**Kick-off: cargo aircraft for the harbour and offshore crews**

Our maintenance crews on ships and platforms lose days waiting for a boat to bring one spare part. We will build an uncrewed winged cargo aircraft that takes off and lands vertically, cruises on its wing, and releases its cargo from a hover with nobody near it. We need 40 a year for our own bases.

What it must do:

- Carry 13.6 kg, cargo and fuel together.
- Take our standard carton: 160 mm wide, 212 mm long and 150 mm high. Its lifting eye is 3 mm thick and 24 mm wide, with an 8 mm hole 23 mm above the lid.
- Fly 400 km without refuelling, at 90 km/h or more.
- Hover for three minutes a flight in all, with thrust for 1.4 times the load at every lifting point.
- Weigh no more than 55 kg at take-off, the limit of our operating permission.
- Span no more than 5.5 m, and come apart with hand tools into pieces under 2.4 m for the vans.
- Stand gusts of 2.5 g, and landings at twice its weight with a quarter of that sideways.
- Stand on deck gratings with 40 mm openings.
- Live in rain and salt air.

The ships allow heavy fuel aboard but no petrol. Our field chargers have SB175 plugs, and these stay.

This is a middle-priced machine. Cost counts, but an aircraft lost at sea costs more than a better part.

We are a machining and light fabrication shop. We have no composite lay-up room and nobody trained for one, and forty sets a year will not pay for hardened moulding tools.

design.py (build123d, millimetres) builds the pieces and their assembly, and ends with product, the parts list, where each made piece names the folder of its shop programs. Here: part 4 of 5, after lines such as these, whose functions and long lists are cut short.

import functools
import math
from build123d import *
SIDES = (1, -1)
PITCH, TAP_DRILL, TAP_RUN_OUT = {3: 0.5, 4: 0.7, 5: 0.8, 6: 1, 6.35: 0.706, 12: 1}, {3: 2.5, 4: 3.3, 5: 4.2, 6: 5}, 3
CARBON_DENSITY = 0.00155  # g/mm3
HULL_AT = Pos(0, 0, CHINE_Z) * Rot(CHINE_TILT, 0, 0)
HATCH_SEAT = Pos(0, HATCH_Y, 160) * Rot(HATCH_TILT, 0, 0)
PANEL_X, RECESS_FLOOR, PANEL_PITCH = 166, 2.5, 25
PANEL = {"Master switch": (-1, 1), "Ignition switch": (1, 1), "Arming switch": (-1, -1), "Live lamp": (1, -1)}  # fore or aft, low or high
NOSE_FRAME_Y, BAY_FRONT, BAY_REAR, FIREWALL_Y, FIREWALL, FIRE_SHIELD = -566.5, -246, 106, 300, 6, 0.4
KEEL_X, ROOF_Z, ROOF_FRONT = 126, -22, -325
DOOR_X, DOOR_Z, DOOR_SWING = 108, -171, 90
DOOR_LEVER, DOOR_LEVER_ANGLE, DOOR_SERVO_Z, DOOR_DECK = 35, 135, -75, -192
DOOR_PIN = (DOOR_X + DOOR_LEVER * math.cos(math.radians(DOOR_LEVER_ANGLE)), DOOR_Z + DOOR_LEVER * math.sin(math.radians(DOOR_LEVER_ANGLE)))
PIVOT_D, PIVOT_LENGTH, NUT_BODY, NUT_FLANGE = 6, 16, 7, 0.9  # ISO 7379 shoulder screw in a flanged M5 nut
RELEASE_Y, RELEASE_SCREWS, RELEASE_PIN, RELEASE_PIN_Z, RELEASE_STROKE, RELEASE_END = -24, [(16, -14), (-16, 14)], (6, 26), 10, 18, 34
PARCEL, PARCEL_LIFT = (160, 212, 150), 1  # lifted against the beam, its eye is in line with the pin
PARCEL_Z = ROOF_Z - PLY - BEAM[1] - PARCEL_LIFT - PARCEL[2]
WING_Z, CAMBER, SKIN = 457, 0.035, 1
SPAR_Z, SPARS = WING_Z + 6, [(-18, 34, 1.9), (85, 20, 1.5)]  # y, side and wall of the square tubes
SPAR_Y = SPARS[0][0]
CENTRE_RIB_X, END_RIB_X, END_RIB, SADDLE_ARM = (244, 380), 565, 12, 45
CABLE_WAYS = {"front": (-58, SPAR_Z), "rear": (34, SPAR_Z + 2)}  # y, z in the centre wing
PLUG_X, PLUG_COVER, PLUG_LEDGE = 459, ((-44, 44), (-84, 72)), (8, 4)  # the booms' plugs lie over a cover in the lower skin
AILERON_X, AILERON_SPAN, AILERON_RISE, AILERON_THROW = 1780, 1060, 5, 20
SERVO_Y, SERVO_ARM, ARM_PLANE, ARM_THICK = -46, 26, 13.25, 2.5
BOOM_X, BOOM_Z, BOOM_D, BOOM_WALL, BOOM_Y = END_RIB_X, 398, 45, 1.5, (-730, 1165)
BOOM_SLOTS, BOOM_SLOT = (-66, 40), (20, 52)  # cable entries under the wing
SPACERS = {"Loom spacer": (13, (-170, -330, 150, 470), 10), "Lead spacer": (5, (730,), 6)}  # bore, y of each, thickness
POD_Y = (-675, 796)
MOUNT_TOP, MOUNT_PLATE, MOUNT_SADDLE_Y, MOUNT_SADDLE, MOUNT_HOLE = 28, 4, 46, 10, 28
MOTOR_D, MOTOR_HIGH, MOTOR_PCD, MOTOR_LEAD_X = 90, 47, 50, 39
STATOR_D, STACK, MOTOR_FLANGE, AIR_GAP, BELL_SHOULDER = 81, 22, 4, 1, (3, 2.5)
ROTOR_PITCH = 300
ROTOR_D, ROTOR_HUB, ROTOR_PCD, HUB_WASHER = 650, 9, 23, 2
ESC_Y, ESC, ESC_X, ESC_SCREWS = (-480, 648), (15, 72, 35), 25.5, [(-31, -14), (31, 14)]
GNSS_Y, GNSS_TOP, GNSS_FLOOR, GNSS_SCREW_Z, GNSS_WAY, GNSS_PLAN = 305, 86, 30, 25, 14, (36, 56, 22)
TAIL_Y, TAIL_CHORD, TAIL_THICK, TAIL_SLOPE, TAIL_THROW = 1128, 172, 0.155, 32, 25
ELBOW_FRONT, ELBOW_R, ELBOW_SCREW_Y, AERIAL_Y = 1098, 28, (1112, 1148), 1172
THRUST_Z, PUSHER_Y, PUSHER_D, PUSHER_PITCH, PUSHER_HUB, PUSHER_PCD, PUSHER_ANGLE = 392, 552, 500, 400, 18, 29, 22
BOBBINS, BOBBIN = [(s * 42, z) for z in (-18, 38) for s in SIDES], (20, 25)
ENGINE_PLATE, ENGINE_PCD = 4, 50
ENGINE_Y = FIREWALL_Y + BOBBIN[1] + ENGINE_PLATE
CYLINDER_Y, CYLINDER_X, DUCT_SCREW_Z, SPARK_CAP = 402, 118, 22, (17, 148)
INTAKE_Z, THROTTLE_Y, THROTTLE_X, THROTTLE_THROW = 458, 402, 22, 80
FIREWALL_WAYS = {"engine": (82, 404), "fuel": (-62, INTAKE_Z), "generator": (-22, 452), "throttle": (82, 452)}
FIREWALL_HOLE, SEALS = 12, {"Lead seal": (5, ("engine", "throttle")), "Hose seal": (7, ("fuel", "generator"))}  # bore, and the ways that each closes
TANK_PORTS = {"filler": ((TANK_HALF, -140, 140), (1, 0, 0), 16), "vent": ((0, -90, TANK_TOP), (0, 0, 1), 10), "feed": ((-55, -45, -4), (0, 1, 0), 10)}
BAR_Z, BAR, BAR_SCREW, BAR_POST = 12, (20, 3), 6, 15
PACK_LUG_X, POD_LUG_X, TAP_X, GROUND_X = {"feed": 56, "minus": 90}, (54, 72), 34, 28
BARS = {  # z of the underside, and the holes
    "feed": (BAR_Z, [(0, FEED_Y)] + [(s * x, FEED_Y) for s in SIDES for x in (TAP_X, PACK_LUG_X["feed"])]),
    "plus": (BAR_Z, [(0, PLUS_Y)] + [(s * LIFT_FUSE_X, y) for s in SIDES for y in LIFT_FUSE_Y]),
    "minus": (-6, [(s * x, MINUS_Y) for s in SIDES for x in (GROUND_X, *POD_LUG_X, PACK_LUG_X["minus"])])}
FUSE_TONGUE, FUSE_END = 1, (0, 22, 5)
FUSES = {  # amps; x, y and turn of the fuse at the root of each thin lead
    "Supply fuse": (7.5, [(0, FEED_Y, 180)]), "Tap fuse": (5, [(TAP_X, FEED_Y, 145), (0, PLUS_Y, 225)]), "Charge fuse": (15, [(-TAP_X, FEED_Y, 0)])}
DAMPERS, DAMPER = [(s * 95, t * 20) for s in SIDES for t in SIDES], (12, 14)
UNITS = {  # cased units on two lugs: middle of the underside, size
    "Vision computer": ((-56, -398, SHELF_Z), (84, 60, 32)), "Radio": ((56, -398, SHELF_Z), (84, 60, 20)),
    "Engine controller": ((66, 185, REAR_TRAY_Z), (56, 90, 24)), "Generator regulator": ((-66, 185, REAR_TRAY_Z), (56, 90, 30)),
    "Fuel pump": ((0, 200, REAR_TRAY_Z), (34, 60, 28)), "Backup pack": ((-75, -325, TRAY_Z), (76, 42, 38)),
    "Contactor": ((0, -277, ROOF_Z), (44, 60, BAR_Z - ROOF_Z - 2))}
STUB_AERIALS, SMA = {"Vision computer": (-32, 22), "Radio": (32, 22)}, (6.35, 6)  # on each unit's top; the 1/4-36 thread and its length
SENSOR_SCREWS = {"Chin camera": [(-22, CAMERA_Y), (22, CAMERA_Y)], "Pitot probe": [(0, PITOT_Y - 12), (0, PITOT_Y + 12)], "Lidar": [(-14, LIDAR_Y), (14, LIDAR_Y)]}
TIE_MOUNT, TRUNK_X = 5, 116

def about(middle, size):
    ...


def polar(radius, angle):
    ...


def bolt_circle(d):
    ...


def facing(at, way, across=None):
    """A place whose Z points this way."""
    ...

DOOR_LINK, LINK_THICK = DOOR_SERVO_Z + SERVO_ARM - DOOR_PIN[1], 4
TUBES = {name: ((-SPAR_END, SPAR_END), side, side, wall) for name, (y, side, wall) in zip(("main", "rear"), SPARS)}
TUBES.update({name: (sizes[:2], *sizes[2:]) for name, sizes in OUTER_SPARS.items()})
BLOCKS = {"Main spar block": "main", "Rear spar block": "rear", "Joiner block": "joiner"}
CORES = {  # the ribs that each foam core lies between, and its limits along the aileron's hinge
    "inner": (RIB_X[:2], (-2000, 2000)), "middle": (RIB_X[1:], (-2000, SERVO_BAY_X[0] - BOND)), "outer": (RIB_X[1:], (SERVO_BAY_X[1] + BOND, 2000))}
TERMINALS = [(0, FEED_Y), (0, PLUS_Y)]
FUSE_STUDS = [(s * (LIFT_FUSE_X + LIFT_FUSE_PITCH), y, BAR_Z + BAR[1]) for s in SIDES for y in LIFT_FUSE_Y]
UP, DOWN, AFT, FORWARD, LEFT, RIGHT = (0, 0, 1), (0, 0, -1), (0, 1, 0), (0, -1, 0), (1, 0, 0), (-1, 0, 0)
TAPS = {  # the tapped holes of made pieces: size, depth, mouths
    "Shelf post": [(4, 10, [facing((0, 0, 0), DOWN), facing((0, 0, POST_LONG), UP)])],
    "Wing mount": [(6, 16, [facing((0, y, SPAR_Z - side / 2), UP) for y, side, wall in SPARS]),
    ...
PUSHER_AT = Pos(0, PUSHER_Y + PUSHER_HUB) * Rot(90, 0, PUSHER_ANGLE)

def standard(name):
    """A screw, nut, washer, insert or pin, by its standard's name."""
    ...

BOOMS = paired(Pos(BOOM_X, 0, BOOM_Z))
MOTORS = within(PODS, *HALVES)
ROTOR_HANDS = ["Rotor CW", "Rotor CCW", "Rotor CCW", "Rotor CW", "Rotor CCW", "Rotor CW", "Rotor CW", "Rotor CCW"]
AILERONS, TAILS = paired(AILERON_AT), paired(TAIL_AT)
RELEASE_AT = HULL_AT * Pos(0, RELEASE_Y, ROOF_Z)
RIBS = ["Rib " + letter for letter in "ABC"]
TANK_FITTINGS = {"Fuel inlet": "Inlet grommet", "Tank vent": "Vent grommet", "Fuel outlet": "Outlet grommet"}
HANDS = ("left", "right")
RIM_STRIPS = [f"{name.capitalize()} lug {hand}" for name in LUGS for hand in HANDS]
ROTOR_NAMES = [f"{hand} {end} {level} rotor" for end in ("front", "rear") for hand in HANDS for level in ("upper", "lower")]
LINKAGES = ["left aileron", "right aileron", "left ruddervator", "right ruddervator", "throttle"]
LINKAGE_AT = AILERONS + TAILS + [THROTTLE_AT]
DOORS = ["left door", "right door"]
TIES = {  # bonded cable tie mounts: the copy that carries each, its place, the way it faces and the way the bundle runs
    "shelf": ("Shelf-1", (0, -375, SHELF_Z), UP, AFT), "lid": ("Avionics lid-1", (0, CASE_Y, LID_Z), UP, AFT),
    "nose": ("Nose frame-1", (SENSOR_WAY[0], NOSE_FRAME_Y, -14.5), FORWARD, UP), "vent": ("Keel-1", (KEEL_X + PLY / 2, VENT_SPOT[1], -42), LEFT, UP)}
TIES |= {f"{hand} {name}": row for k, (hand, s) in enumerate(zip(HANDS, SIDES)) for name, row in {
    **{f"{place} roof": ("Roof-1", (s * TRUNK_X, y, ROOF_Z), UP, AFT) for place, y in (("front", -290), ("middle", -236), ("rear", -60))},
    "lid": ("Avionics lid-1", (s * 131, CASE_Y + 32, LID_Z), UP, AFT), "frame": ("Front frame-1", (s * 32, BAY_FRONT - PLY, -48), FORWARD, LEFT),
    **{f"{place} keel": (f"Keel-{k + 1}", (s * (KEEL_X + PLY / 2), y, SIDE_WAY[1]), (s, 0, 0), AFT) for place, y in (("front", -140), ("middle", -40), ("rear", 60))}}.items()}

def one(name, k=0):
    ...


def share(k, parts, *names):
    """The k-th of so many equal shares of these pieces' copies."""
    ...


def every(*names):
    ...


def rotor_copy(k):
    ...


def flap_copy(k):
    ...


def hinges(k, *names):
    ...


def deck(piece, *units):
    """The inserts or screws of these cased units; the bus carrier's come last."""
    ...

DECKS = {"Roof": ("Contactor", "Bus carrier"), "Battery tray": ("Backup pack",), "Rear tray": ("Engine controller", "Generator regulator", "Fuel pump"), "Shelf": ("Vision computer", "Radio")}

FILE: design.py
# Pieces

def pieces():
    white, grey, black = "#f2f3f5 paint", "#4a5b64 paint", "#17181c paint"
    alloy = "aluminium 6061-T6"
    made = {
        ("ASA", white): "Canopy, Centre upper skin, Centre lower skin *, Wing upper skin *, Wing lower skin *, Tail upper skin, Tail lower skin",
        ("ASA", grey): "Belly",
        ("PA12", white): "Hatch, Upper fairing *, Elbow *, Apex, Front pod half, Rear pod half, Controller sleeve, Receiver housing, Air box, Aileron servo cover *, Tail servo cover, Plug cover",
        ("PA12", grey): "Lower fairing *, Door *, Switch recess, Filler recess",
        ("PA12", "#26282c plastic"): "Tip cap *, Horn, Hatch frame, Side lug *, Rear lug *, Nose lug *, Aileron servo frame *, Tail servo frame, Receiver bracket, Cable bush, Bus carrier, "
                                     "Port bush, Spar bush, Plug frame",
        ("plywood", "plywood"): ", ".join(RIBS) + ", Centre rib, Tail rib, Wing hinge spar, Tail hinge spar, Front frame, Rear frame, Nose frame, Firewall, Keel, Roof, Cargo beam, Battery tray, Rear tray, Shelf, "
                                "Engine bearer, Cargo cradle, Front cargo guide, Rear cargo guide",
        ("cedar", white): "Aileron, Ruddervator",
        ("cedar", "cedar"): "Centre nose strip, Tail nose strip",
        ("foam", "#e4dcb8 plastic"): "Inner core *, Middle core *, Outer core *, Centre liner",
        ("PC V0", "clear"): "Bus guard",
        (alloy, white): "Boom, Leg socket",
        (alloy, black): "Leg, Foot, Saddle, Saddle cap, End rib, Main spar collar, Rear spar collar, Rotor washer",
        (alloy, "aluminium"): ", ".join(BLOCKS) + ", Rear spar, Tail spar, Boom doubler, Wing mount, Motor mount, Door link, Shelf post, Engine plate, Pusher washer, Avionics case, Avionics lid",
        ("aluminium A356", white): "Cooling duct",
        ("aluminium 5052-H32", "aluminium"): "Throttle bracket, Duct baffle",
        ("stainless steel 304", "stainless steel"): "Fire shield",
        ("copper", "copper"): "Feed bar, Plus bar, Minus bar",
        ("HDPE", "#e6e2d2 plastic"): "Tank",
        ("rubber EPDM", "black rubber"): "Sole",
        ("foam", "black rubber"): "Hatch gasket, Loom spacer, Lead spacer",
        ("FR4", "#1d5c34 plastic"): "Flight board, Power board"}
    table = {}
    for (material, finish), names in made.items():
        for name in dict.fromkeys(name.replace("*", hand) for name in names.split(", ") for hand in HANDS):
            table[name] = {"folder": name.lower().replace(" ", "_"), "material": material, "finish": finish}

    def threads(size, depth, mouths, male=False):
        return [{"male": male, "d": size, "pitch": PITCH[size], "from": m.position, "to": (m * Pos(0, 0, -depth)).position} for m in mouths]

    for name, rows in TAPS.items():
        table[name]["threads"] = [thread for row in rows for thread in threads(*row)]
    for name, size in STANDARD.items():
        table[name] = {"bought": size} if size.startswith("INSERT") else {"bought": size, "material": "stainless steel 316", "finish": "stainless steel"}
    for name in ("Link screw", "Link nut"):  # the door sensors' targets are magnetic steel
        table[name] |= {"material": "steel", "finish": "zinc steel"}

    def buy(name, sold_as, grams, finish=black, material="aluminium", tapped=None):
        table[name] = {"bought": sold_as, "grams": grams, "finish": finish, "material": material} | ({"threads": tapped} if tapped else {})

    motor = f"brushless outrunner motor {MOTOR_D} mm, stator {STATOR_D} x {STACK}, 150 rpm/V, 50 V, 4.3 kW peak, two sealed bearings"
    engine = "heavy-fuel injected twin engine 70 cm3, 4 kW, with 500 W starter-generator and muffler"
    servo = "sealed servo 15 mm, 8.4 V, 2.4 N m, steel gears 300:1, magnetic encoder, 1.5 A rated, 3 A stalled, three-pin socket"
    buy("Motor stator", motor, 415, "copper", tapped=threads(4, 7, [facing((x, y, 0), DOWN) for x, y in bolt_circle(MOTOR_PCD)]))
    buy("Motor bell", motor, 205, tapped=threads(3, 11, [Pos(x, y, MOTOR_HIGH) for x, y in bolt_circle(ROTOR_PCD)]))
    buy("Speed controller", "potted speed controller 50 V 120 A with heat sink", 85, "#161a28 paint")
    buy("Rotor CW", f"carbon propeller {ROTOR_D} x {ROTOR_PITCH}, clockwise", 65, "#55555c plastic", "carbon fibre")
    buy("Rotor CCW", f"carbon propeller {ROTOR_D} x {ROTOR_PITCH}, anticlockwise", 65, "#55555c plastic", "carbon fibre")
    buy("Pusher", f"carbon pusher propeller {PUSHER_D} x {PUSHER_PITCH}", 110, "#202126 plastic", "carbon fibre")
    buy("Engine", engine, 1750, "aluminium", tapped=threads(6, 14, [facing((x, ENGINE_Y, z), FORWARD) for x, z in bolt_circle(ENGINE_PCD)])
        + threads(4, 8, [facing((s * CYLINDER_X, CYLINDER_Y, t * DUCT_SCREW_Z), (s, 0, 0)) for s in SIDES for t in SIDES]))
    buy("Crankshaft", engine, 620, "steel", "steel", threads(4, 12, [PUSHER_AT * facing((x, y, PUSHER_HUB), DOWN) for x, y in bolt_circle(PUSHER_PCD)]))
    buy("Generator stator", engine, 210, "copper", "copper")
    buy("Muffler", engine, 260, "aluminium")
    buy("Throttle lever", engine, 6, "brass", "brass")
    buy("Servo case", servo, 38)
    buy("Servo arm", servo, 4, "aluminium")
    buy("Clevis", "clevis M3", 2, "steel", "stainless steel", threads(3, 9, [facing((0, 20, 0), AFT)]))
    release = "cargo release for 50 kg: linear servo actuator 8.4 V, 150 N, with a 6 mm pin in double shear and a sensor for the eye"
    buy("Release case", release, 110, tapped=threads(4, 8, [facing((x, y, 0), DOWN) for x, y in RELEASE_SCREWS]))
    buy("Release pin", release, 6, "steel", "stainless steel")
    buy("Door pivot", "shoulder screw 6 x 16, M5, to ISO 7379", 7, "steel", "stainless steel", threads(5, 9.5, [Location()], True))
    for name in ("Boom pin", "Mount pin"):
        buy(name, "coiled spring pin 4 x 8, to ISO 8750", 0.5, "steel", "stainless steel")
    for name, tube in (("Main spar", "main"), ("Joiner", "joiner"), ("Mid spar", "mid"), ("Tip spar", "tip")):
        (start, stop), side, high, wall = TUBES[tube]
        grams = round(4 * wall * (side - wall) * (stop - start) * CARBON_DENSITY)
        buy(name, f"telescoping square carbon tube {side} x {side}, bore {side - 2 * wall:.0f}, cut to {stop - start:.0f}", grams, "#202126 plastic", "carbon fibre")
    buy("Lift fuse", "MIDI bolt-down fuse 58 V 80 A, M6", 5, "#d8b23a plastic", "copper")
    for name, (amps, rows) in FUSES.items():
        buy(name, f"sealed fuse 58 V {amps} A on an M6 ring tongue", 5, "black plastic", "copper")
    for name in ("Hinge fork", "Hinge eye"):
        buy(name, "pinned hinge point 4 mm", 0.4, "white plastic", "PA6")
    buy("Battery", "lithium pack 12S 44 V 12.5 Ah with protection, thermistor, 175 A fuse and SB175 socket", 3500, "#2a3f66 plastic", "plastic")
    buy("Backup pack", "lithium pack 8S 29.6 V 1.5 Ah with protection, balancer, thermistor and 7.5 A fuse", 250, "#2a3f66 plastic", "plastic")
    buy("Contactor", "sealed contactor 60 V 300 A, coil 48 V 4 W", 190, "black plastic", "plastic",
        threads(BAR_SCREW, 10, [Pos(x, y - UNITS["Contactor"][0][1], BAR_Z - ROOF_Z) for x, y in TERMINALS]))
    sma = {name: threads(*SMA, [Pos(*place, UNITS[name][1][2] + SMA[1])], True) for name, place in STUB_AERIALS.items()}
    buy("Vision computer", "vision computer module 12 V 15 W with Ethernet and cellular link, fan-cooled", 230, tapped=sma["Vision computer"])
    buy("Radio", "command and video radio 12 V 6 W with Ethernet and transponder", 110, "aluminium", tapped=sma["Radio"])
    for name, band in (("Cellular aerial", "LTE"), ("Transponder aerial", "1090 MHz")):
        buy(name, f"stub aerial {band}, SMA", 8, "black plastic", "brass", threads(*SMA, [facing((0, 0, 0), DOWN)]))
    buy("Engine controller", "engine control unit 12 V with ignition driver", 170)
    buy("Generator regulator", "starter-generator regulator 50 V 10 A with 15 A fuse, fan-cooled", 245, "aluminium")
    buy("Fuel pump", "fuel pump 12 V 3 bar with filter and pressure regulator", 130, "#b0282c paint")
    buy("Fuel coupling", "dry-break fuelling coupling, M12 bulkhead, with elbow barb for 6 mm hose", 14, "#b0282c paint", tapped=threads(12, 8 + RECESS_FLOOR, [Pos(0, 0, 8)], True))
    buy("Fuel inlet", "barbed tank elbow for 6 mm hose", 6, "#b0282c paint")
    buy("Tank vent", "barbed tank vent elbow for 3 mm hose, with roll-over valve", 7, "brass", "brass")
    buy("Vent outlet", "flanged through-skin vent, barbed for 3 mm hose", 2, "aluminium")
    for name, (d, ways) in SEALS.items():
        buy(name, f"flame-resistant silicone grommet for a {FIREWALL_HOLE} mm hole, bore {d}", 1, "#a8432f plastic", "silicone")
    buy("Fuel outlet", "barbed tank outlet for 3 mm hose, with pick-up", 4, "brass", "brass")
    for name, (point, way, d) in zip(TANK_FITTINGS.values(), TANK_PORTS.values()):
        buy(name, f"FKM tank grommet for a {d} mm hole", 1, "black rubber", "rubber FKM")
    for name, sold_as, grams, finish in (("Chin camera", "dome camera 74 mm, power over coax", 260, "#140f14 plastic"), ("Lidar", "laser altimeter 5 V, CAN", 70, black),
                                         ("Pitot probe", "pitot-static probe with air data unit 5 V, CAN", 70, "#a9b0ae paint")):
        buy(name, sold_as, grams, finish, tapped=threads(3, 7, [Pos(x, y) for x, y in SENSOR_SCREWS[name]]))
    buy("Receiver", "helical satellite receiver with compass 5 V, CAN", 35, "black plastic", "ABS")
    buy("Aerial", "whip aerial 900 MHz on an SMA bulkhead", 12, "black plastic", "brass")
    buy("Tail camera", "bullet camera 14 mm, power over coax", 10)
    buy("Tip light", "LED position light 8.4 V 1 W", 3, "white plastic", "PC")
    buy("Door sensor", "inductive proximity switch 5 mm, 5 V, range 2.5 mm", 4, "steel", "stainless steel")
    buy("Arming switch", "sealed key switch M12, 60 V 5 A", 18, "#b0282c paint", "brass", threads(12, 24, [Location()], True))
    buy("Ignition switch", "sealed toggle switch M12, 30 V 2 A", 15, "steel", "brass", threads(12, 24, [Location()], True))
    buy("Master switch", "sealed locking toggle switch M12, 60 V 10 A, two poles", 22, "steel", "brass", threads(12, 24, [Location()], True))
    buy("Live lamp", "sealed red LED indicator M12, 2 V 10 mA", 8, "#d02020 plastic", "brass", threads(12, 24, [Location()], True))
    for name, (d, long), size, depth, grams in (("Engine bobbin", BOBBIN, 6, 10, 20), ("Damper", DAMPER, 3, 5, 3)):
        buy(name, f"vibration mount {d} x {long}, M{size} female both ends", grams, "black rubber", "steel", threads(size, depth, [facing((0, 0, 0), DOWN), Pos(0, 0, long)]))
    buy("Rivet nut", "blind rivet nut M5", 2, "steel", "stainless steel", threads(5, 7, [Pos(0, 0, -3)]))
    buy("Pivot nut", "flanged bonding nut M5", 2, "steel", "stainless steel", threads(5, 8 + NUT_FLANGE, [Pos(0, 0, NUT_FLANGE)]))
    for name in ("Battery strap", "Tank strap"):
        buy(name, "hook-and-loop strap 20 mm", 12, "black plastic", "fabric")
    buy("Tie mount", "bonded cable tie mount 18 x 18", 1, "white plastic", "PA6")
    buy("Parcel", "cargo carton with a strapped-on lifting eye", 150, "#b98d57 paint", "card")
    table["Parcel"]["prop"] = True
    return table


# Screws that go into metal without a lock nut are fitted with medium threadlocker.
STANDARD = {name: size for size, names in {
    "ISO7380 M3x6": "Servo screw, Deck screw, Lid screw, Board screw, Case screw, Guard screw, Baffle screw",
    "ISO7380 M3x8": "Canopy screw, Hatch screw, Damper screw", "ISO7380 M3x12": "Clevis screw, Link screw, Pod screw", "ISO7380 M3x16": "Collar screw",
    "ISO7380 M3x10": "Sensor screw", "ISO7380 M3x20": "Rotor screw", "ISO7380 M3x25": "Tail bolt",
    "ISO7380 M4x8": "Bracket screw", "ISO7380 M4x10": "Release screw", "ISO7380 M4x12": "Post screw", "ISO7380 M4x25": "Elbow screw", "ISO7380 M4x40": "Leg bolt", "ISO4762 M4x60": "Elbow bolt",
    "ISO4762 M4x8": "Duct screw", "ISO4762 M4x10": "Motor screw", "ISO4762 M4x25": "Cap screw", "ISO4762 M4x30": "Pusher screw", "ISO4762 M4x35": "Clamp screw",
    "ISO4762 M6x12": "Bar screw", "ISO4762 M5x16": "Socket screw", "ISO7380 M5x12": "Joiner bolt", "ISO7380 M5x16": "Mount screw",
    "ISO7380 M6x12": "Bobbin screw", "ISO7380 M6x16": "Saddle screw, Firewall screw", "ISO4762 M6x16": "Engine screw",
    "ISO4762 M6x25": "Arm screw", "ISO4762 M6x30": "Rear spar bolt", "ISO4762 M6x45": "Main spar bolt",
    "TAPPING 2.2x6.5": "Cover screw, Plug cover screw, Housing screw", "TAPPING 2.2x9.5": "Controller screw",
    "ISO4032 M3": "Tail nut, Pushrod nut", "ISO10511 M3": "Pod nut, Link nut, Clevis nut, Collar nut", "ISO10511 M4": "Leg nut, Elbow nut, Elbow bolt nut",
    "ISO4032 M6": "Bar nut", "ISO4035 M12x1": "Switch nut, Coupling nut",
    "ISO7089 M4": "Elbow washer", "ISO7089 M5": "Mount washer", "ISO7089 M6": "Firewall washer", "DIN137 M6": "Bar washer",
    "INSERT M3x4": "Servo insert, Deck insert, Lug insert, Hatch insert, Guard insert",
    "ISO2338 4x16": "Tail dowel", "ISO2338 6x24": "Wing dowel", "ROD M3x20": "Pushrod"}.items() for name in names.split(", ")}


# What holds and what moves

def joins():
    table = []

    def join(how, host, copies):
        table.extend([host, copy, how] for copy in copies)

    join("glue", "Belly-1", every("Front frame", "Rear frame", "Nose frame", "Firewall", "Keel", "Battery tray", "Rear tray", "Switch recess", "Lower fairing left", "Lower fairing right"))
    join("glue", "Belly-1", every("Engine bearer", "Filler recess", "Vent outlet", *RIM_STRIPS))
    join("glue", "Canopy-1", every("Hatch frame", "Upper fairing left", "Upper fairing right"))
    join("glue", "Hatch frame-1", every("Hatch gasket"))
    join("press", "Hatch frame-1", every("Hatch insert"))
    join("glue", "Front frame-1", every("Keel", "Roof", "Battery tray", "Door sensor", "Front cargo guide") + every("Pivot nut")[::2] + every("Servo insert")[8:])
    join("glue", "Rear frame-1", every("Keel", "Roof", "Rear tray", "Engine bearer", "Rear cargo guide") + every("Pivot nut")[1::2])
    join("glue", "Battery tray-1", every("Nose frame"))
    for name, units in DECKS.items():
        join("glue", one(name), deck("Deck insert", *units))
    for k, (host, *place) in enumerate(TIES.values()):
        join("glue", host, [one("Tie mount", k)])
    join("glue", "Bus carrier-1", every("Bar nut"))
    join("press", "Bus carrier-1", every("Guard insert"))
    for fitting, grommet in TANK_FITTINGS.items():
        join("press", "Tank-1", every(grommet))
        join("press", one(grommet), every(fitting))
    join("glue", "Roof-1", every("Cargo beam", "Cargo cradle", "Front cargo guide", "Rear cargo guide"))
    join("glue", "Firewall-1", every("Fire shield", "Roof", "Rear tray", "Engine bearer"))
    join("glue", "Rear tray-1", every("Engine bearer"))
    join("press", "Firewall-1", every(*SEALS))
    for spar in ("Main spar", "Rear spar"):
        join("glue", one(spar), every(spar + " block", spar + " collar"))
    join("clamp", "Engine-1", every("Air box"))
    join("glue", "Apex-1", every("Tail camera"))
    join("glue", "Elbow left-1", every("Aerial"))
    for k, hand in enumerate(HANDS):
        mine = functools.partial(share, k, 2)
        join("tie", one("Battery strap", k), every("Battery", "Battery tray"))
        join("tie", one("Tank strap", k), every("Tank", "Roof"))
        join("glue", "Roof-1", mine("Keel"))
        join("glue", one("Keel", k), every("Cargo cradle"))
        for i, strip in enumerate(RIM_STRIPS[k::2]):
            join("press", one(strip), share(3 * k + i, 6, "Lug insert"))
        join("glue", one("Centre upper skin", k), mine("Centre liner", "Centre nose strip"))
        join("glue", f"Centre lower skin {hand}-1", mine("Plug frame", "Centre nose strip"))
        for host in ("Main spar-1", "Rear spar-1", one("Centre upper skin", k), f"Centre lower skin {hand}-1"):
            join("glue", host, mine("Centre rib", "End rib"))
        wing_frame = f"Aileron servo frame {hand}-1"
        cores = [f"{name.capitalize()} core {hand}-1" for name in CORES]
        join("glue", one("Joiner", k), mine(*RIBS[:2], "Mid spar", "Joiner block") + cores[:1])
        join("glue", one("Mid spar", k), mine("Spar bush") + cores[1:2])
        join("glue", one("Tip spar", k), mine(RIBS[2], "Spar bush") + [wing_frame] + cores[1:])
        for level in ("upper", "lower"):
            join("glue", f"Wing {level} skin {hand}-1", mine(*RIBS, "Wing hinge spar") + [wing_frame, f"Tip cap {hand}-1"] + cores)
            join("glue", one(f"Tail {level} skin", k), mine("Tail rib", "Tail hinge spar", "Tail servo frame", "Tail nose strip"))
        join("glue", one(RIBS[0], k), mine("Wing dowel"))
        join("glue", f"Tip cap {hand}-1", mine("Tip light"))
        join("press", f"Aileron servo cover {hand}-1", share(k, 6, "Servo insert"))
        join("press", one("Tail servo cover", k), share(2 + k, 6, "Servo insert"))
        join("glue", one("Tail spar", k), mine("Tail rib", "Tail servo frame"))
        for rib, dowel in zip(mine("Tail rib")[::3], mine("Tail dowel")):
            join("glue", rib, [dowel])
        join("glue", one("Wing hinge spar", k), hinges(k, "Hinge fork"))
        join("glue", one("Tail hinge spar", k), hinges(2 + k, "Hinge fork"))
        join("glue", one("Boom", k), every("Controller sleeve")[k::2] + mine("Receiver bracket", "Cable bush", "Boom doubler"))
        join("press", one("Boom", k), mine(*SPACERS))
        join("crimp", one("Boom", k), mine("Rivet nut"))
        join("glue", one("Receiver bracket", k), mine("Receiver"))
        join("press", mine("Saddle cap")[1], mine("Boom pin"))
    for k in range(4):
        join("glue", flap_copy(k), hinges(k, "Hinge eye") + [one("Horn", k)])
        join("glue", one("Foot", k), [one("Leg", k), one("Sole", k)])
        join("press", one("Motor mount", 2 * k), [one("Mount pin", k)])
        join("glue", one("Boom", k % 2), share(k, 4, "Port bush"))
        join("clamp", one("Boom", k % 2), share(k, 4, "Motor mount") + share(k % 2, 2, ("Front pod half", "Rear pod half")[k // 2]))
        join("clamp", one("Boom", k // 2), [one("Saddle", k), one("Saddle cap", k)])
    for k, hand in enumerate(HANDS):
        join("clamp", one("Boom", k), [f"Elbow {hand}-1"])
    return table


def bodies():
    table = {"airframe": []}
    for k, name in enumerate(ROTOR_NAMES):
        table[name] = [rotor_copy(k)] + share(k, 8, "Motor bell", "Rotor washer", "Rotor screw")
    table["pusher"] = every("Crankshaft", "Pusher", "Pusher washer", "Pusher screw")
    for k, name in enumerate(LINKAGES):
        table[name] = [flap_copy(k), one("Horn", k)] + hinges(k, "Hinge eye") if k < 4 else every("Throttle lever")
        table[name + " servo"] = [one("Servo arm", k)]
        table[name + " rod"] = share(k, 5, "Pushrod", "Pushrod nut", "Clevis", "Clevis screw", "Clevis nut")
    for k, name in enumerate(DOORS):
        table[name] = [f"Door {HANDS[k]}-1"]
        table[name + " servo"] = [one("Servo arm", 5 + k)]
        table[name + " rod"] = share(k, 2, "Door link", "Link screw", "Link nut")
    table["cargo release"], table["cargo"] = every("Release pin"), every("Parcel")
    return table


def spot(frame, *point):
    return (frame * Pos(*point)).position


def heading(frame, way):
    return spot(frame, *way) - frame.position


def crank_throw():
    """How far a door's crank turns from dead centre to open it fully."""
    x, z = polar(DOOR_LEVER, DOOR_LEVER_ANGLE + DOOR_SWING)
    reach = DOOR_SERVO_Z - DOOR_Z - z
    return math.floor(math.degrees(math.acos((DOOR_LINK ** 2 - SERVO_ARM ** 2 - reach ** 2) / (2 * SERVO_ARM * reach))))


def mechanism():
    joints, loops, drives = [], [], []

    def hinge(name, at, axis, limits=None, on="airframe"):
        joints.append({"name": name, "type": "hinge", "on": on, "moves": name, "at": at, "axis": axis} | ({"range": limits} if limits else {}))

    def linkage(name, k, pivot, eye, axis, limits, servo_limits, sense=1):
        arm = PLACES["Servo arm"][k]
        hinge(name + " servo", spot(arm, 0, 0, 4), axis * sense, servo_limits)
        hinge(name + " rod", spot(arm, 0, SERVO_ARM, ARM_PLANE), axis, on=name + " servo")
        hinge(name, pivot, axis, limits)
        loops.append({"between": [name + " rod", name], "at": eye, "axis": axis})
        drives.append({"joint": name + " servo", "by": [one("Servo case", k), one("Servo arm", k)], "rated": 1.2, "peak": 2.4, "speed": 400})

    for k, name in enumerate(ROTOR_NAMES):
        hinge(name, spot(PLACES["Motor stator"][k], 0, 0, 15), UP if ROTOR_HANDS[k] == "Rotor CCW" else DOWN)
        drives.append({"joint": name, "by": [one("Motor stator", k), one("Motor bell", k)], "rated": 4.3, "peak": 6.5, "speed": 6 * 5800})
    hinge("pusher", (0, 455, THRUST_Z), FORWARD)
    drives.append({"joint": "pusher", "by": ["Engine-1", "Crankshaft-1"], "rated": 5, "peak": 5.5, "speed": 6 * 7500})
    throws = [about(0, 2 * AILERON_THROW)] * 2 + [about(0, 2 * TAIL_THROW)] * 2 + [(0, THROTTLE_THROW)]
    for k, (name, frame, limits) in enumerate(zip(LINKAGES, LINKAGE_AT, throws)):
        linkage(name, k, frame.position, PLACES["Clevis"][2 * k + 1].position, heading(frame, LEFT), limits, limits)
    for k, (name, s) in enumerate(zip(DOORS, SIDES)):
        linkage(name, 5 + k, spot(HULL_AT, s * DOOR_X, BAY_FRONT + 6, DOOR_Z), spot(HULL_AT, s * DOOR_PIN[0], BAY_FRONT + ARM_PLANE, DOOR_PIN[1]),
                heading(HULL_AT, (0, -s, 0)), (0, DOOR_SWING), (0, crank_throw()), sense=-1)
    joints.append({"name": "cargo release", "type": "slide", "on": "airframe", "moves": "cargo release", "at": spot(RELEASE_AT, 0, 0, RELEASE_PIN_Z),
                   "axis": heading(RELEASE_AT, AFT), "range": [0, RELEASE_STROKE]})
    drives.append({"joint": "cargo release", "by": every("Release case", "Release pin"), "rated": 100, "peak": 150, "speed": 20})
    joints.append({"name": "cargo drop", "type": "slide", "on": "airframe", "moves": "cargo", "at": PLACES["Parcel"][0].position, "axis": DOWN,
                   "range": [0, PARCEL_FALL], "comes_out": True, "holds_by": ["Release pin-1", "Parcel-1"],
                   "after": {name + " servo": crank_throw() for name in DOORS} | {"cargo release": RELEASE_STROKE}})
    return {"joints": joints, "loops": loops, "drives": drives}


PARCEL_FALL = math.floor(spot(HULL_AT, 0, RELEASE_Y - PARCEL[1] / 2, PARCEL_Z).Z)


def show():
    def controls(roll, pitch, throttle):
        return dict(zip((name + " servo" for name in LINKAGES), (roll * AILERON_THROW, -roll * AILERON_THROW, pitch * TAIL_THROW, pitch * TAIL_THROW, throttle * THROTTLE_THROW)))

    def running(turns):
        return dict.fromkeys(ROTOR_NAMES + ["pusher"], 360 * turns)

    def doors(opening):
        return {name + " servo": opening * crank_throw() for name in DOORS}
    moves = [controls(1, 1, 0.3), controls(-1, -1, 1), controls(0, 0, 0.3), doors(1), {"cargo release": RELEASE_STROKE}, {"cargo drop": PARCEL_FALL}]
    return [{"move": move | running(k + 1), "seconds": 1.1, "steady": True} for k, move in enumerate(moves)]


# Order of assembly

def put(copies, way=UP, travel=60, frame=Location()):
    return {"put": [copies] if isinstance(copies, str) else copies, "from": heading(frame, way), "travel": travel}


def lead(copies, *moves):
    """A step with several straight moves, each (frame, vector), from the place outward."""
    return {"put": copies, "path": [heading(*move) for move in moves]}


def drive_in(copies, travel=None, way=UP):
    """Steps that bring fasteners in along their own axes, one step for each direction."""
    steps = {}
    for copy in copies:
        name, number = copy.rsplit("-", 1)
        axis = heading(PLACES[name][int(number) - 1], way)
        step = steps.setdefault((name, *(round(v, 3) for v in axis)), put([], axis, travel or math.ceil(standard(STANDARD[name]).bounding_box().size.Z) + 2))
        step["put"].append(copy)
    return list(steps.values())


def group(name, first, *steps):
    return {"group": name, "steps": [{"put": [first] if isinstance(first, str) else first}, *steps]}


def tie_mounts(*hosts):
    return drive_in([one("Tie mount", k) for k, (host, *place) in enumerate(TIES.values()) if host in hosts], 120)


def servo_steps(k):
    return [lead(share(k, 7, "Servo case", "Servo arm"), (PLACES["Servo case"][k], (0, 0, 24)), (LINKAGE_AT[k], (0, 0, 60))), *drive_in(share(k, 7, "Servo screw"))]


def servo_group(k):
    cover = f"Aileron servo cover {HANDS[k]}-1" if k < 2 else one("Tail servo cover", k - 2)
    return group(LINKAGES[k] + " servo", cover, *drive_in(share(k, 6, "Servo insert")), put(share(k, 7, "Servo case", "Servo arm"), frame=LINKAGE_AT[k]), *drive_in(share(k, 7, "Servo screw")))


def pushrod_group(k):
    steps = [put(copy, way, 12, LINKAGE_AT[k]) for name in ("Pushrod nut", "Clevis") for copy, way in zip(share(k, 5, name), (FORWARD, AFT))]
    return group(LINKAGES[k] + " pushrod", one("Pushrod", k), *steps)


def pushrod_steps(k):
    return [put(f"@{LINKAGES[k]} pushrod", DOWN, 30, LINKAGE_AT[k]), *drive_in(share(k, 5, "Clevis screw", "Clevis nut"))]


def flap_group(k):
    frame = LINKAGE_AT[k]
    return group(LINKAGES[k], flap_copy(k), put(hinges(k, "Hinge eye", "Hinge fork"), FORWARD, 30, frame), put(one("Horn", k), DOWN, 30, frame))


def flap_steps(k):
    frame = LINKAGE_AT[k]
    return [put(f"@{LINKAGES[k]} servo", DOWN, 30, frame), *drive_in(share(k, 4, "Cover screw")), put("@" + LINKAGES[k], AFT, 40, frame), *pushrod_steps(k)]


def fuselage_groups():
    fit = functools.partial(put, frame=HULL_AT)
    servos, doors = [], []
    for k, (hand, s) in enumerate(zip(HANDS, SIDES)):
        mine = functools.partial(share, k, 2)
        servos += [*drive_in(share(4 + k, 6, "Servo insert")), fit(share(5 + k, 7, "Servo case", "Servo arm"), AFT, 40), *drive_in(share(5 + k, 7, "Servo screw"))]
        doors += [fit(f"Door {hand}-1", DOWN, 150), *drive_in(mine("Door pivot"), 50), fit(mine("Door link"), (-s, 0, 0)), *drive_in(mine("Link screw"), 40),
                  lead(mine("Link nut"), (HULL_AT, (0, -5.5, 0)), (HULL_AT, (-s * 60, 0, 0)))]
    return [
        group("roof", "Roof-1", fit(every("Cargo beam", "Cargo cradle", "Front cargo guide", "Rear cargo guide"), DOWN),
              fit(every("Release case", "Release pin")), *drive_in(every("Release screw"), 25),
              fit("Parcel-1", DOWN) | {"aside": {"Release pin-1": heading(RELEASE_AT, (0, RELEASE_STROKE, 0))}}),
        group("firewall", "Firewall-1", put("Fire shield-1", AFT), put(every(*SEALS), AFT, 20)),
        group("bay", "Front frame-1", *servos, fit(every("Keel"), AFT), fit("Rear frame-1", AFT), *drive_in(every("Pivot nut"), 20),
              put("Wing mount-1", LEFT), put("Wing mount-2", RIGHT), *drive_in(every("Mount washer", "Mount screw")),
              *doors, *drive_in(every("Door sensor"), 30), fit("@roof", UP, 200), *drive_in(deck("Deck insert", *DECKS["Roof"])), *tie_mounts("Roof-1", "Keel-1", "Keel-2", "Front frame-1"),
              fit(every("Engine bearer"), AFT), fit("Rear tray-1", AFT, 200), fit("@firewall", AFT)),
        group("tray", "Battery tray-1", fit("Nose frame-1"), fit(every("Shelf post")), *drive_in(share(0, 2, "Post screw") + deck("Deck insert", "Backup pack")), *tie_mounts("Nose frame-1")),
        group("tank", "Tank-1", *drive_in(every(*TANK_FITTINGS.values(), *TANK_FITTINGS), 20)),
        group("avionics", "Shelf-1", fit(every("Damper")), *drive_in(every("Damper screw")), fit("Avionics case-1"), *drive_in(every("Case screw")),
              fit(every("Flight board", "Power board")), *drive_in(every("Board screw")), fit("Avionics lid-1"), *drive_in(every("Lid screw")),
              *drive_in(deck("Deck insert", *DECKS["Shelf"])), *stock_deck("Shelf"), fit(every("Cellular aerial", "Transponder aerial")), *tie_mounts("Shelf-1", "Avionics lid-1")),
        group("throttle servo", "Throttle bracket-1", *servo_steps(4)),
        *(group(f"{hand} duct", one("Cooling duct", k), put(one("Duct baffle", k), (-SIDES[k], 0, 0)), *drive_in(share(k, 2, "Baffle screw"))) for k, hand in enumerate(HANDS)),
        group("engine", every("Engine", "Generator stator", "Crankshaft", "Muffler", "Throttle lever"), put("@left duct", LEFT, 100), put("@right duct", RIGHT, 100),
              *drive_in(every("Duct screw"), 60), put("Air box-1", AFT, 20), *drive_in(every("Collar screw", "Collar nut"))),
        group("power unit", "Engine plate-1", put(every("Engine bobbin"), FORWARD), *drive_in(every("Bobbin screw")), put("@engine", AFT, 100), *drive_in(every("Engine screw")),
              put("@throttle servo"), *drive_in(every("Bracket screw")), *pushrod_steps(4)),
        group("canopy", "Canopy-1", put("Hatch frame-1", DOWN, 200, HULL_AT), *drive_in(every("Hatch insert", "Hatch gasket"), 60),
              *(put(f"Upper fairing {hand}-1", (s, 0, 0)) for hand, s in zip(HANDS, SIDES)))]


def wing_groups():
    groups, centre = [], [put("Rear spar-1")]
    for k, (hand, s) in enumerate(zip(HANDS, SIDES)):
        mine, out = functools.partial(share, k, 2), (s, 0, 0)
        inner, outer = mine("Centre rib")
        centre += [put(mine("Main spar block", "Rear spar block"), out, 460), put(inner, out, 400), put(outer, out, 250), put(mine("Main spar collar", "Rear spar collar"), out, 100),
                   put(mine("End rib"), out), put(mine("Centre nose strip"), FORWARD), put(mine("Centre liner")), put(mine("Plug frame"), DOWN),
                   put(f"Centre lower skin {hand}-1", DOWN), put(mine("Centre upper skin"))]
        ribs = mine(*RIBS[:2]) + [f"Aileron servo frame {hand}-1"] + mine(RIBS[2])
        groups.append(group(
            f"{hand} wing", mine("Joiner"), put(mine("Joiner block"), (-s, 0, 0)), *(put(mine(name), out, 150) for name in ("Mid spar", "Spar bush", "Tip spar")),
            *(put(rib, out, 1800) for rib in ribs), put(mine("Wing hinge spar"), AFT), *drive_in(mine("Wing dowel")), put([f"{name.capitalize()} core {hand}-1" for name in CORES]),
            put(f"Wing lower skin {hand}-1", DOWN), put(f"Wing upper skin {hand}-1"), put(f"Tip cap {hand}-1", out), put(mine("Tip light"), out), *flap_steps(k)))
    return [group("centre wing", "Main spar-1", *centre), *groups]


def boom_groups():
    groups = [group(name + " motor", one("Motor mount", k), put(share(k, 8, "Motor stator", "Motor bell"), frame=MOTORS[k]), *drive_in(share(k, 8, "Motor screw"), 35))
              for k, name in enumerate(ROTOR_NAMES)]
    for k, hand in enumerate(HANDS):
        mine = functools.partial(share, k, 2)
        steps = [put(mine("Boom doubler"), FORWARD, 900), *(put(disc, way, 1100) for disc, way in zip(mine(*SPACERS), (FORWARD, FORWARD, AFT, AFT, AFT)))]
        for pod, way, half in ((k, FORWARD, "Front pod half"), (2 + k, AFT, "Rear pod half")):
            its = functools.partial(share, pod, 4)
            steps += [put(its("Controller sleeve"), way, 600), *drive_in(its("Port bush", "Speed controller"), 40, LEFT), *drive_in(its("Controller screw"), 25),
                      put(f"@{ROTOR_NAMES[2 * pod]} motor"), put(f"@{ROTOR_NAMES[2 * pod + 1]} motor", DOWN), *drive_in(its("Clamp screw")),
                      *drive_in(mine(half), 80, LEFT), *drive_in(its("Pod screw", "Pod nut"))]
            groups[2 * pod]["steps"].insert(1, put(its("Mount pin")))
        groups.append(group(
            f"{hand} boom", mine("Boom"), *steps, *drive_in(mine("Rivet nut"), 20), put(mine("Leg socket"), DOWN), *drive_in(mine("Socket screw")),
            put(mine("Leg"), DOWN), *drive_in(mine("Leg bolt", "Leg nut"), 45), put(mine("Foot"), DOWN), put(mine("Sole"), DOWN), put(mine("Receiver bracket", "Cable bush"))))
    return groups


def tail_groups():
    groups, steps = [], []
    for k, (hand, s) in enumerate(zip(HANDS, SIDES)):
        mine, fit = functools.partial(share, k, 2), functools.partial(put, frame=TAILS[k])
        ribs = mine("Tail rib")
        groups.append(group(
            f"{hand} tail panel", mine("Tail spar"), fit(mine("Tail servo frame"), LEFT, 420),
            *(fit(ribs[i], way, 200) for i, way in ((1, RIGHT), (0, RIGHT), (2, LEFT), (3, LEFT))), fit(mine("Tail hinge spar"), AFT), *drive_in(mine("Tail dowel")),
            fit(mine("Tail nose strip"), FORWARD), fit(mine("Tail lower skin"), DOWN), fit(mine("Tail upper skin"))))
        steps += [fit(f"@{hand} tail panel", (s, 0, 0)), fit(f"Elbow {hand}-1", (s, 0, 0))]
    return [*groups, group("tail", "Apex-1", *steps, *drive_in(every("Tail bolt", "Tail nut")), *drive_in(every("Tail camera", "Aerial"), 30), *flap_steps(2), *flap_steps(3))]


def stock_deck(name):
    return [put(every(*DECKS[name]), UP, 150, HULL_AT), *drive_in(deck("Deck screw", *DECKS[name]), 150)]


def order():
    fit = functools.partial(put, frame=HULL_AT)
    rotors = [put([rotor_copy(k) for k in range(level, 8, 2)], way, 30) for level, way in enumerate((UP, DOWN))]
    return [
        *map(pushrod_group, range(5)), *map(flap_group, range(4)), *map(servo_group, range(4)), *fuselage_groups(), *wing_groups(), *boom_groups(), *tail_groups(),
        {"put": ["Belly-1"]}, fit("@tray", UP, 200), fit(every(*SENSOR_SCREWS), DOWN, 100), *drive_in(every("Sensor screw"), 200), *stock_deck("Battery tray"),
        fit(every("Switch recess", "Filler recess"), RIGHT), *drive_in(every(*PANEL, "Switch nut", "Vent outlet"), 50), fit("Fuel coupling-1", RIGHT), *drive_in(every("Coupling nut"), 40),
        fit("@bay", UP, 250), *(fit(copy) for copy in every(*RIM_STRIPS)), *drive_in(every("Lug insert")), put("Lower fairing left-1", LEFT), put("Lower fairing right-1", RIGHT),
        put("@power unit", AFT, 100), *drive_in(every("Firewall washer", "Firewall screw")),
        *drive_in(deck("Deck insert", *DECKS["Rear tray"])), *stock_deck("Rear tray"), *stock_deck("Roof"),
        *drive_in(every("Bar nut", "Guard insert")), fit("Minus bar-1"), fit(every("Feed bar", "Plus bar")), fit(every(*FUSES, "Lift fuse")), *drive_in(every("Bar washer", "Bar screw")),
        put("@centre wing", UP, 150), *drive_in(every("Main spar bolt", "Rear spar bolt")),
        fit(every("Battery"), UP, 200), {"put": every("Battery strap"), "in_place": "threaded"}, fit("@avionics", UP, 100), *drive_in(share(1, 2, "Post screw")),
        put(every("Saddle"), DOWN), *drive_in(every("Saddle screw", "Arm screw")), put("@left boom", DOWN, 40), put("@right boom", DOWN, 40),
        put(every("Saddle cap"), DOWN), *drive_in(every("Cap screw")), put(every("Boom pin"), DOWN),
        fit("Bus guard-1"), *drive_in(every("Guard screw")),
        lead(["@tank"], (HULL_AT, (0, -12, 0)), (HULL_AT, (0, 0, 150))), {"put": every("Tank strap"), "in_place": "threaded"},
        put(every("Receiver")), put(every("Receiver housing"), UP, 90), *drive_in(every("Housing screw")),
        put("@tail", AFT, 100), *drive_in(every("Elbow washer", "Elbow bolt", "Elbow bolt nut", "Elbow screw")), *drive_in(every("Elbow nut"), 30),
        put("@left wing", LEFT, 250), put("@right wing", RIGHT, 250), *drive_in(every("Joiner bolt")), put(every("Plug cover"), DOWN, 30), *drive_in(every("Plug cover screw")),
        fit("@canopy", UP, 200), *drive_in(every("Canopy screw")), put("Hatch-1", UP, 60, HULL_AT * HATCH_SEAT), *drive_in(every("Hatch screw"), 50),
        *rotors, put("Pusher-1", AFT, 30), *drive_in(every("Rotor washer", "Pusher washer"), 20), *drive_in(every("Rotor screw", "Pusher screw"))]

# Wiring
#
# Rail     Source                                                  Volts  Amps  Feeds
# PACK     two fused packs, topped up by the generator's 10 A      50     260   feed bar: contactor, and fuses for the master and key switches
# BUS      contactor                                               50     260   eight speed controllers, up to 40 A (front) and 32 A (rear) in hover, each behind its own 80 A fuse
# MAIN     PACK, by a 7.5 A fuse and the master switch             50     3     the power board's six fused converters, and the backup pack's charger
# RESERVE  backup pack, by the master switch's second pole         29.6   4.5   the same converters, when MAIN fails
# ARMED    PACK, by a 5 A fuse and the key                         50     0.3   precharge and the contactor's coil, and nothing else
# +12V_E   a converter of its own                                  12     1.5   engine controller (pump, injector, ignition, throttle)
# +12V     one converter, a fuse for each load                     12     2     computer, radio
# +8V4     three converters, a fuse for each load                  8.4    3 x 3 left servos and light; right servos and light; doors and release
# +5V      one converter, a fuse for each port                     5      1.5   flight board, receivers, air data, lidar, door sensors
#
# The flight board pulses controllers and servos through the boom and fuselage harnesses, and reads the sensors on two CAN buses, with a TVS array at each of their headers.
# Heading comes from the two satellite receivers as a pair; the leads under their compasses are twisted.
# The key only permits arming: with the crew clear, a command from the ground starts the precharge, and another drops the contactor.
# The red lamp is lit whenever the bus is live. The ignition switch, or a command on CAN, stops the engine and its starter.

def servo_nets(signal):
    return ["GND", "+8V4_" + signal, signal]


def controller_nets(first):
    return {"pod": ["GND", f"ESC{first}", "GND", f"ESC{first + 1}"]}


def can_nets(bus, port):
    return ["GND", "+5V_" + port, f"CAN{bus}_H", f"CAN{bus}_L"]


LINK = ["+8V4_R", "GND", "+8V4_D", "GND", "+8V4_L", "GND", "+5V", "+12V_RADIO", "+12V_COMPUTER", "ARM", "SAFE", "MAIN_SENSE", "BUS_SENSE", "RESERVE_SENSE"]
SOCKETS = {  # Micro-Fit 3.0 headers under the lid's windows: x and y on the board, columns, and the nets to each far end in the order of the pins
    "flight": {
        **{f"J{k + 1}": (x, 36, columns, {
            **controller_nets(4 * k + 3), "receiver": can_nets(k + 1, side), "tail": servo_nets(f"TAIL_{side}"),
            "wing": servo_nets(f"AILERON_{side}") + ["GND", f"+8V4_LIGHT_{side}"]}) for k, (x, columns, side) in enumerate(((35, 8, "L"), (-32, 10, "R")))},
        "J3": (3, 36, 9, {**{f"door{k}": servo_nets(f"DOOR_{side}") for k, side in enumerate("LR")},
                          **{f"shut{k}": ["GND", "+5V_DOORS", f"SHUT_{side}"] for k, side in enumerate("LR")}, "ecu": ["CAN2_H", "CAN2_L"],
                          "release": servo_nets("RELEASE") + ["LOADED"]}),
        "J4": (23, -36, 7, {"link": LINK}),
        "J5": (-1, -36, 4, {"computer": ["GND", "+12V_COMPUTER", "TX3", "RX3"], "radio": ["GND", "+12V_RADIO", "TX1", "RX1"]}),
        "J6": (-22, -36, 5, {"pitot": can_nets(1, "PITOT"), "lidar": can_nets(1, "LIDAR")}),
        "J7": (44, -36, 2, controller_nets(1)), "J8": (-42, -36, 3, controller_nets(5))},
    "power": {
        "J1": (-35, 36, 6, {"ecu": ["GND", "+12V_E"], "lamp": ["GND", "LIVE"], "coil": ["ARMED", "COIL_N"], "master": ["MAIN", "RESERVE"],
                            "minus": ["GND"], "backup": ["GND"], "key": ["ARMED"], "bus": ["BUS"]}),
        "J2": (-40, -36, 7, {"link": LINK})}}
AMPS = {"GND": 4.5, "BACKUP": 4.5, "RESERVE": 4.5, "PACK": 3, "MAIN": 3, "+8V4_L": 3, "+8V4_R": 3, "+8V4_D": 3, "+5V": 1.5,
        **dict.fromkeys(("KEY", "ARMED", "COIL_N", "BUS", "+8V4_LIGHT_L", "+8V4_LIGHT_R"), 0.3)}
COLOURS = {"GND": "black", "COIL_N": "blue", "CAN1_H": "yellow", "CAN2_H": "yellow", "CAN1_L": "green", "CAN2_L": "green"}
SERVO_SOCKET = (0, 6, -22)
WING_PLUGS = {  # the booms and outer wings part from the centre wing over its plug cover: kind, y, z
    "front0": ("XT90", -50, 466), "front1": ("XT90", -50, 453), "front": ("Micro-Fit 2x2", -70, 460),
    "rear0": ("XT90", 55, 467), "rear1": ("XT90", 55, 455), "rear": ("Micro-Fit 2x6", 30, 455), "coax": ("SMA", 30, 467), "wing": ("Micro-Fit 2x3", 10, 461)}
POD_ENDS, POD_LEAD = ("front", "rear"), "AWG10 silicone"
HOVER_AMPS, PHASE_AMPS = (40, 32), (51, 42)  # front pod, rear pod, at full payload: a controller's supply, and its motor's phases
TAIL_PLUGS = {"tail": ("Micro-Fit 2x2", (0, ELBOW_FRONT + 2, -16)), "coax": ("SMA", (0, ELBOW_FRONT + 2, 16))}


def wire(net, start, end, others=()):
    """A ground wire is as heavy as the heaviest of the others that it returns."""
    def current(name):
        return AMPS.get(name, 1.5 if name[0] == "+" and name[:3] != "+5V" else 0.2)
    amps = max((current(name) for name in others if name != net), default=current(net)) if net == "GND" else current(net)
    size = "AWG18" if amps > 2 else "AWG22" if amps > 0.2 else "AWG26"
    return [net, start, end, f"{size} PTFE {COLOURS.get(net, 'red' if net[0] == '+' or net in AMPS else 'white')}", amps]


def pin_to_pin(nets, start, end, first=1, other_first=1):
    return [wire(net, f"{start}.{first + i}", f"{end}.{other_first + i}", nets) for i, net in enumerate(nets)]


def socket_wires(board, ref, start, lands=None):
    """The wires from a board's socket, by circuit. Lands gives the end and the first pin of a circuit that has no plug of its own."""
    table, pin = {}, 1
    for name, nets in SOCKETS[board][ref][-1].items():
        end, first = (lands or {}).get(name, (name, 1))
        table[name] = pin_to_pin(nets, start, end, pin, first)
        pin += len(nets)
    return table


def wire_ends(row):
    return tuple(pin.split(".")[0] for pin in row[1:3])


def dronecan(wires):
    """A CAN port's wires, landed on a JST GH socket to the DroneCAN standard: 1 is +5 V, 2 CAN high, 3 CAN low and 4 ground."""
    return [[*row[:2], f"{wire_ends(row)[1]}.{pin}", *row[3:]] for row, pin in zip(wires, (4, 1, 2, 3))]


def multicore(wires, screened=False):
    fine = screened or all(size.startswith("AWG26") for *pins, size, amps in wires)
    area, core, most = (0.14, 0.9, 0.2) if fine else (0.34, 1.2, 2)
    make = "screened" if screened else "twisted-pair PTFE" if fine else "PTFE"
    start, end = wire_ends(wires[0])
    return {"kind": f"{len(wires)}x{area} {make} cable", "d": round(1.2 * core * math.sqrt(len(wires)) + 0.5 + 0.4 * screened, 1), "from": start, "to": end,
            "cores": [[net, a.split(".")[1], b.split(".")[1], size.split()[-1], min(amps, most)] for net, a, b, size, amps in wires]}


def coax(start, end):
    return {"kind": "coax RG178", "d": 1.8, "from": start, "to": end, "amps": 0.3}


def socket(board, ref):
    return {"board": f"{board.capitalize()} board-1", "ref": ref, "fitted_in_place": True}


def end(copy, by, at, out, frame=HULL_AT, **more):
    """An end on a copy, or with none, half of a pair of plugs in the line."""
    return ({"on": copy} if copy else {}) | {"by": by, "at": spot(frame, *at), "out": heading(frame, Vector(out).normalized())} | {
        key: heading(frame, value) if key == "row" else value for key, value in more.items()}


def ring(copy, at, out):
    return end(copy, f"ring M{BAR_SCREW}", at, out, row=UP, fitted_in_place=True)


def lug(bar, x, out):
    z, holes = BARS[bar]
    return ring(f"{bar.capitalize()} bar-1", (x, holes[0][1], z + BAR[1]), out)


def fused(name, k=0):
    return end(one(name, k), "lead", FUSE_END, AFT, PLACES[name][k])


def on_unit(name, by, shares, out, **more):
    """An end on a cased unit, placed by shares of its half width, half length and height."""
    (x, y, z), (wide, long, high) = UNITS[name]
    return end(one(name), by, (x + shares[0] * wide / 2, y + shares[1] * long / 2, z + shares[2] * high), out, **more)


def wing_plug(k, name, way, mate, **more):
    """One half of a pair over the plug cover; its wires leave outboard (1) or inboard (-1)."""
    kind, y, z = WING_PLUGS[name]
    keyed = {"keyed": "a pod's two supplies are alike, and may be swapped"} if kind == "XT90" else {}
    return end(None, kind, (SIDES[k] * PLUG_X, y, z), (SIDES[k] * way, 0, 0), Location(), row=AFT,
               mates=f"{HANDS[k].capitalize()} {mate}.{name}", fitted_in_place=True, **keyed, **more)


def tied(name, d):
    host, at, way, along = TIES[name]
    return {"tie": one("Tie mount", list(TIES).index(name)), "at": spot(HULL_AT, *(Vector(at) + Vector(way) * (TIE_MOUNT + d / 2))), "along": heading(HULL_AT, along)}


def fork(at, along, frame=HULL_AT, **more):
    return {"at": spot(frame, *at), "along": heading(frame, Vector(along).normalized()), **more}


def in_spacer(k, name, index):
    return fork((0, SPACERS[name][1][index], 0), AFT, BOOMS[k], by=share(k, 2, name)[index])


def in_seal(way):
    seal = next(one(name, ways.index(way)) for name, (d, ways) in SEALS.items() if way in ways)
    return fork((FIREWALL_WAYS[way][0], FIREWALL_Y - FIREWALL / 2, FIREWALL_WAYS[way][1]), AFT, Location(), by=seal)


def run(*stops, frame=HULL_AT, **more):
    """Ends and holds by name, each followed by the free length to the next and the points that it is led through."""
    return {"via": [spot(frame, *stop) if isinstance(stop, tuple) else stop for stop in stops], **more}


def sided(s, *stops):
    return [(s * stop[0], *stop[1:]) if isinstance(stop, tuple) else stop for stop in stops]


def harness(name, after, ends, holds, runs, wires=(), cables=()):
    """Light wires between the same two ends share a jacket."""
    light = [row for row in wires if row[3].startswith(("AWG22", "AWG26")) and ends[wire_ends(row)[0]].get("by") != "strip"]
    groups = [[row for row in light if wire_ends(row) == pair] for pair in dict.fromkeys(map(wire_ends, light))]
    jacketed = [group for group in groups if len(group) > 1]
    return {"name": name.capitalize(), "after": after, "ends": ends, "holds": holds, "runs": runs,
            "wires": [row for row in wires if row not in sum(jacketed, [])], "cables": [*cables, *map(multicore, jacketed)]}


def phases(start, end, size, amps):
    return [[phase, f"{start}.{i + 1}", f"{end}.{i + 1}", f"{size} silicone black", amps] for i, phase in enumerate("UVW")]


def servo_plug(k):
    return end(one("Servo case", k), "JST PA 3", SERVO_SOCKET, DOWN, PLACES["Servo case"][k], row=AFT, fitted_in_place=True)


def motor_harness(k):
    frame, way = MOTORS[k], SIDES[k // 4]
    mouth = ESC_Y[k // 4] - POD_Y[k // 4] - way * ESC[1] / 2
    ends = {"esc": end(one("Speed controller", k), "solder", (ESC_X + 7, mouth, 0), (0, -way, 0), frame, row=UP, pitch=5.6),
            "motor": end(one("Motor stator", k), "lead", (MOTOR_LEAD_X, 0, MOUNT_TOP), DOWN, frame, row=LEFT, pitch=5.6)}
    leads = run("esc", (173, 130)[k // 4], (MOTOR_LEAD_X, way * 50, 0), (MOTOR_LEAD_X, way * 22, 2), "motor", frame=frame)
    return harness(ROTOR_NAMES[k], one("Clamp screw", 2 * (k | 1)), ends, {}, [leads], phases("esc", "motor", "6 mm2", PHASE_AMPS[k // 4]))


def pod_socket(k, pod):
    return f"J{k + (7, 1)[pod]}"


def centre_harness(k):
    """From the fuses and the flight board to the plugs in the centre wing: the front pod's leads ahead of the main spar, all others behind it."""
    s, hand, world = SIDES[k], HANDS[k], Location()
    ends = {name: wing_plug(k, name, -1, "wing" if name == "wing" else "front pod" if "front" in name else "rear pod") for name in WING_PLUGS}
    ends["sma"] = on_unit(("Radio", "Vision computer")[k], "SMA", (s * 0.8, 1, 0.6), AFT, fitted_in_place=True)
    holds = {"lid": tied(f"{hand} lid", 4), "first": tied(f"{hand} front roof", 9), "second": tied(f"{hand} middle roof", 9), "third": tied(f"{hand} rear roof", 15),
             "nose": fork(*sided(s, (190, SPAR_Y - SPARS[0][1] / 2 - 7, SPAR_Z), LEFT), world, tie="Main spar-1"),
             "front_join": fork(*sided(s, (118, -128, 32), (0.2, 1, 0.1))), "rear_join": fork(*sided(s, (130, -135, 6), (0, 1, -0.1)))}
    runs, wires = [], []
    for pod, name in enumerate(POD_ENDS):
        ends |= {f"{name}_board": socket("flight", pod_socket(k, pod)), f"{name}_minus": lug("minus", s * POD_LUG_X[pod], AFT)}
        holds[f"{name}_split"] = fork((s * (CENTRE_RIB_X[1] - 10), *CABLE_WAYS[name]), LEFT, world)
        runs += [run(*sided(s, f"{name}_minus", *((140, (62, -180, 2), (100, -154, 8)), (120, (80, -198, 1), (118, -176, 3)))[pod], f"{name}_join"))]
        for level in range(2):
            fuse = 4 * k + 2 * pod + level
            ends[f"{name}_fuse{level}"] = ring(one("Lift fuse", fuse), Vector(FUSE_STUDS[fuse]) + (0, 0, FUSE_TONGUE), (s, 0, 0))
            runs.append(run(f"{name}_fuse{level}", (85, 100, 115, 130)[fuse % 4], (s * (84 + 2 * (fuse % 4)), -158 - 14 * (fuse % 4), 21), f"{name}_join"))
            wires += [["BUS", f"{name}_fuse{level}.1", f"{name}{level}.1", POD_LEAD + " red", HOVER_AMPS[pod]],
                      ["GND", f"{name}_minus.1", f"{name}{level}.2", POD_LEAD + " black", HOVER_AMPS[pod]]]
    runs += [run("front_split" if "front" in name else "rear_split", long, name) for name, long in zip(WING_PLUGS, (73, 73, 85, 76, 76, 85, 80, 90))]
    front_way = ((215, (10, -512, 88), (112, -496, 68)), (95, (-120, -504, 80)))[k]
    rear_way = ((345, (-10, -444, 100), (70, -432, 94)), (230, (-104, -440, 86)))[k]
    runs += [
        run("front_board", *front_way, *sided(s, "lid", 195, (TRUNK_X + 6, -350, 14), "first"), cover="braid"),
        run("rear_board", *rear_way, *sided(s, (TRUNK_X - 8, -400, 66), (TRUNK_X - 6, -345, 14), "first", 56, "second", 110, "rear_join"), cover="braid"),
        run(*sided(s, "second", 130, (TRUNK_X - 10, -180, -6), "front_join")), run("sma", 95, "first"),
        run(*sided(s, "front_join", 135, (150, -56, SPAR_Z), "nose", 190, (244, -52, SPAR_Z), "front_split"), frame=world, cover="braid"),
        run(*sided(s, "rear_join", 82, "third", 350, (118, -5, 420), (142, 30, 440), (190, *CABLE_WAYS["rear"]), (244, *CABLE_WAYS["rear"]), "rear_split"), frame=world, cover="braid")]
    front = socket_wires("flight", pod_socket(k, 0), "front_board", {"pod": ("front", 1)})
    rear = socket_wires("flight", pod_socket(k, 1), "rear_board", {"pod": ("rear", 1), "receiver": ("rear", 5), "tail": ("rear", 9)})
    cables = [multicore(rows, name == "pod") for table in (front, rear) for name, rows in table.items()]
    return harness(f"{hand} centre", every("Post screw")[-1], ends, holds, runs, wires, [*cables, coax("sma", "coax")])


def pod_harness(k, pod):
    """A pod's two supplies and its pulses, twisted together and carried down the boom's middle by foam spacers. The rear one goes on to the receiver and the tail."""
    s, hand, name, boom = SIDES[k], HANDS[k], POD_ENDS[pod], BOOMS[k]
    signals = socket_wires("flight", pod_socket(k, pod), name)
    ends = {plug: wing_plug(k, plug, 1, "centre", after=one("Boom pin")) for plug in [name + "0", name + "1", name] + ["coax"] * pod}
    holds = {"root": fork((s * (BOOM_X - 24), BOOM_SLOTS[pod] + 10 * SIDES[pod], WING_Z - 4), (s, 0, -0.7), Location()),
             "near": in_spacer(k, "Loom spacer", 2 * pod), "far": in_spacer(k, "Loom spacer", 2 * pod + 1)}
    runs = [run(plug, long, "root") for plug, long in zip(ends, ((67, 67, 80), (73, 73, 80, 75))[pod])]
    runs.append(run("root", (160, 170)[pod], (-s, BOOM_SLOTS[pod], 21), (0, BOOM_SLOTS[pod] - 36 * SIDES[pod], 0), "near",
                    *((165,), (57, "mast", 275))[pod], "far", (83, 115)[pod], "pod", frame=boom, cover="twisted"))
    ends["pod"], wires, cables = fork((0, ESC_Y[pod] + 70 * SIDES[pod], 0), AFT, boom, by="strip"), [], [multicore(signals["pod"], screened=True)]
    for level in range(2):
        esc, index = f"esc{level}", 4 * pod + 2 * k + level
        frame = PLACES["Speed controller"][index]
        pins = {pin: spot(frame, 0, *at) for pin, at in {"1": (-6 * SIDES[pod], 1), "2": (-6 * SIDES[pod], -1), "3": (0, 3), "4": (0, -3)}.items()}
        ends[esc] = end(one("Speed controller", index), "lead", (0, 0, 0), (-1, 0.7 * SIDES[pod], 0), frame, pins=pins)
        runs.append(run("pod", 84, esc))
        wires += [[net, f"{name}{level}.{i}", f"{esc}.{i + 2}", f"{POD_LEAD} {colour}", HOVER_AMPS[pod]] for i, net, colour in ((1, "BUS", "red"), (2, "GND", "black"))]
        wires += [[net, f"pod.{2 * level + i}", f"{esc}.{i}", *rest] for i, (net, _, _, *rest) in enumerate(signals["pod"][2 * level:][:2], 1)]
    if pod:
        ends |= {"receiver": end(one("Receiver", k), "JST GH 4", (0, GNSS_Y, GNSS_FLOOR), DOWN, boom, row=LEFT, fitted_in_place=True),
                 **{plug.replace("coax", "aft"): end(one("Boom", k), by, at, FORWARD, boom, row=LEFT, mates=f"{hand.capitalize()} {plug}.boom", fitted_in_place=True)
                    for plug, (by, at) in TAIL_PLUGS.items()}}
        holds |= {"mast": fork((0, GNSS_Y - 100, 0), AFT, boom), "thin": in_spacer(k, "Lead spacer", 0), "last": fork((0, ELBOW_FRONT - 80, 0), AFT, boom)}
        coil = [(x, 760 + 20 * i, z) for i in range(12) for x, z in [polar(14, 90 * i)]]  # slack to draw the tail's plugs out of the boom
        runs += [run("pod", 160, (0, ESC_Y[1], -14), "thin", 375, *coil, "last", frame=boom, cover="braid"),
                 run("mast", 150, "receiver"), run("last", 80, "tail"), run("last", 75, "aft")]
        cables += [multicore(dronecan(signals["receiver"])), multicore(signals["tail"]), coax("coax", "aft")]
    return harness(f"{hand} {name} pod", one("Receiver bracket", k), ends, holds, runs, wires, cables)
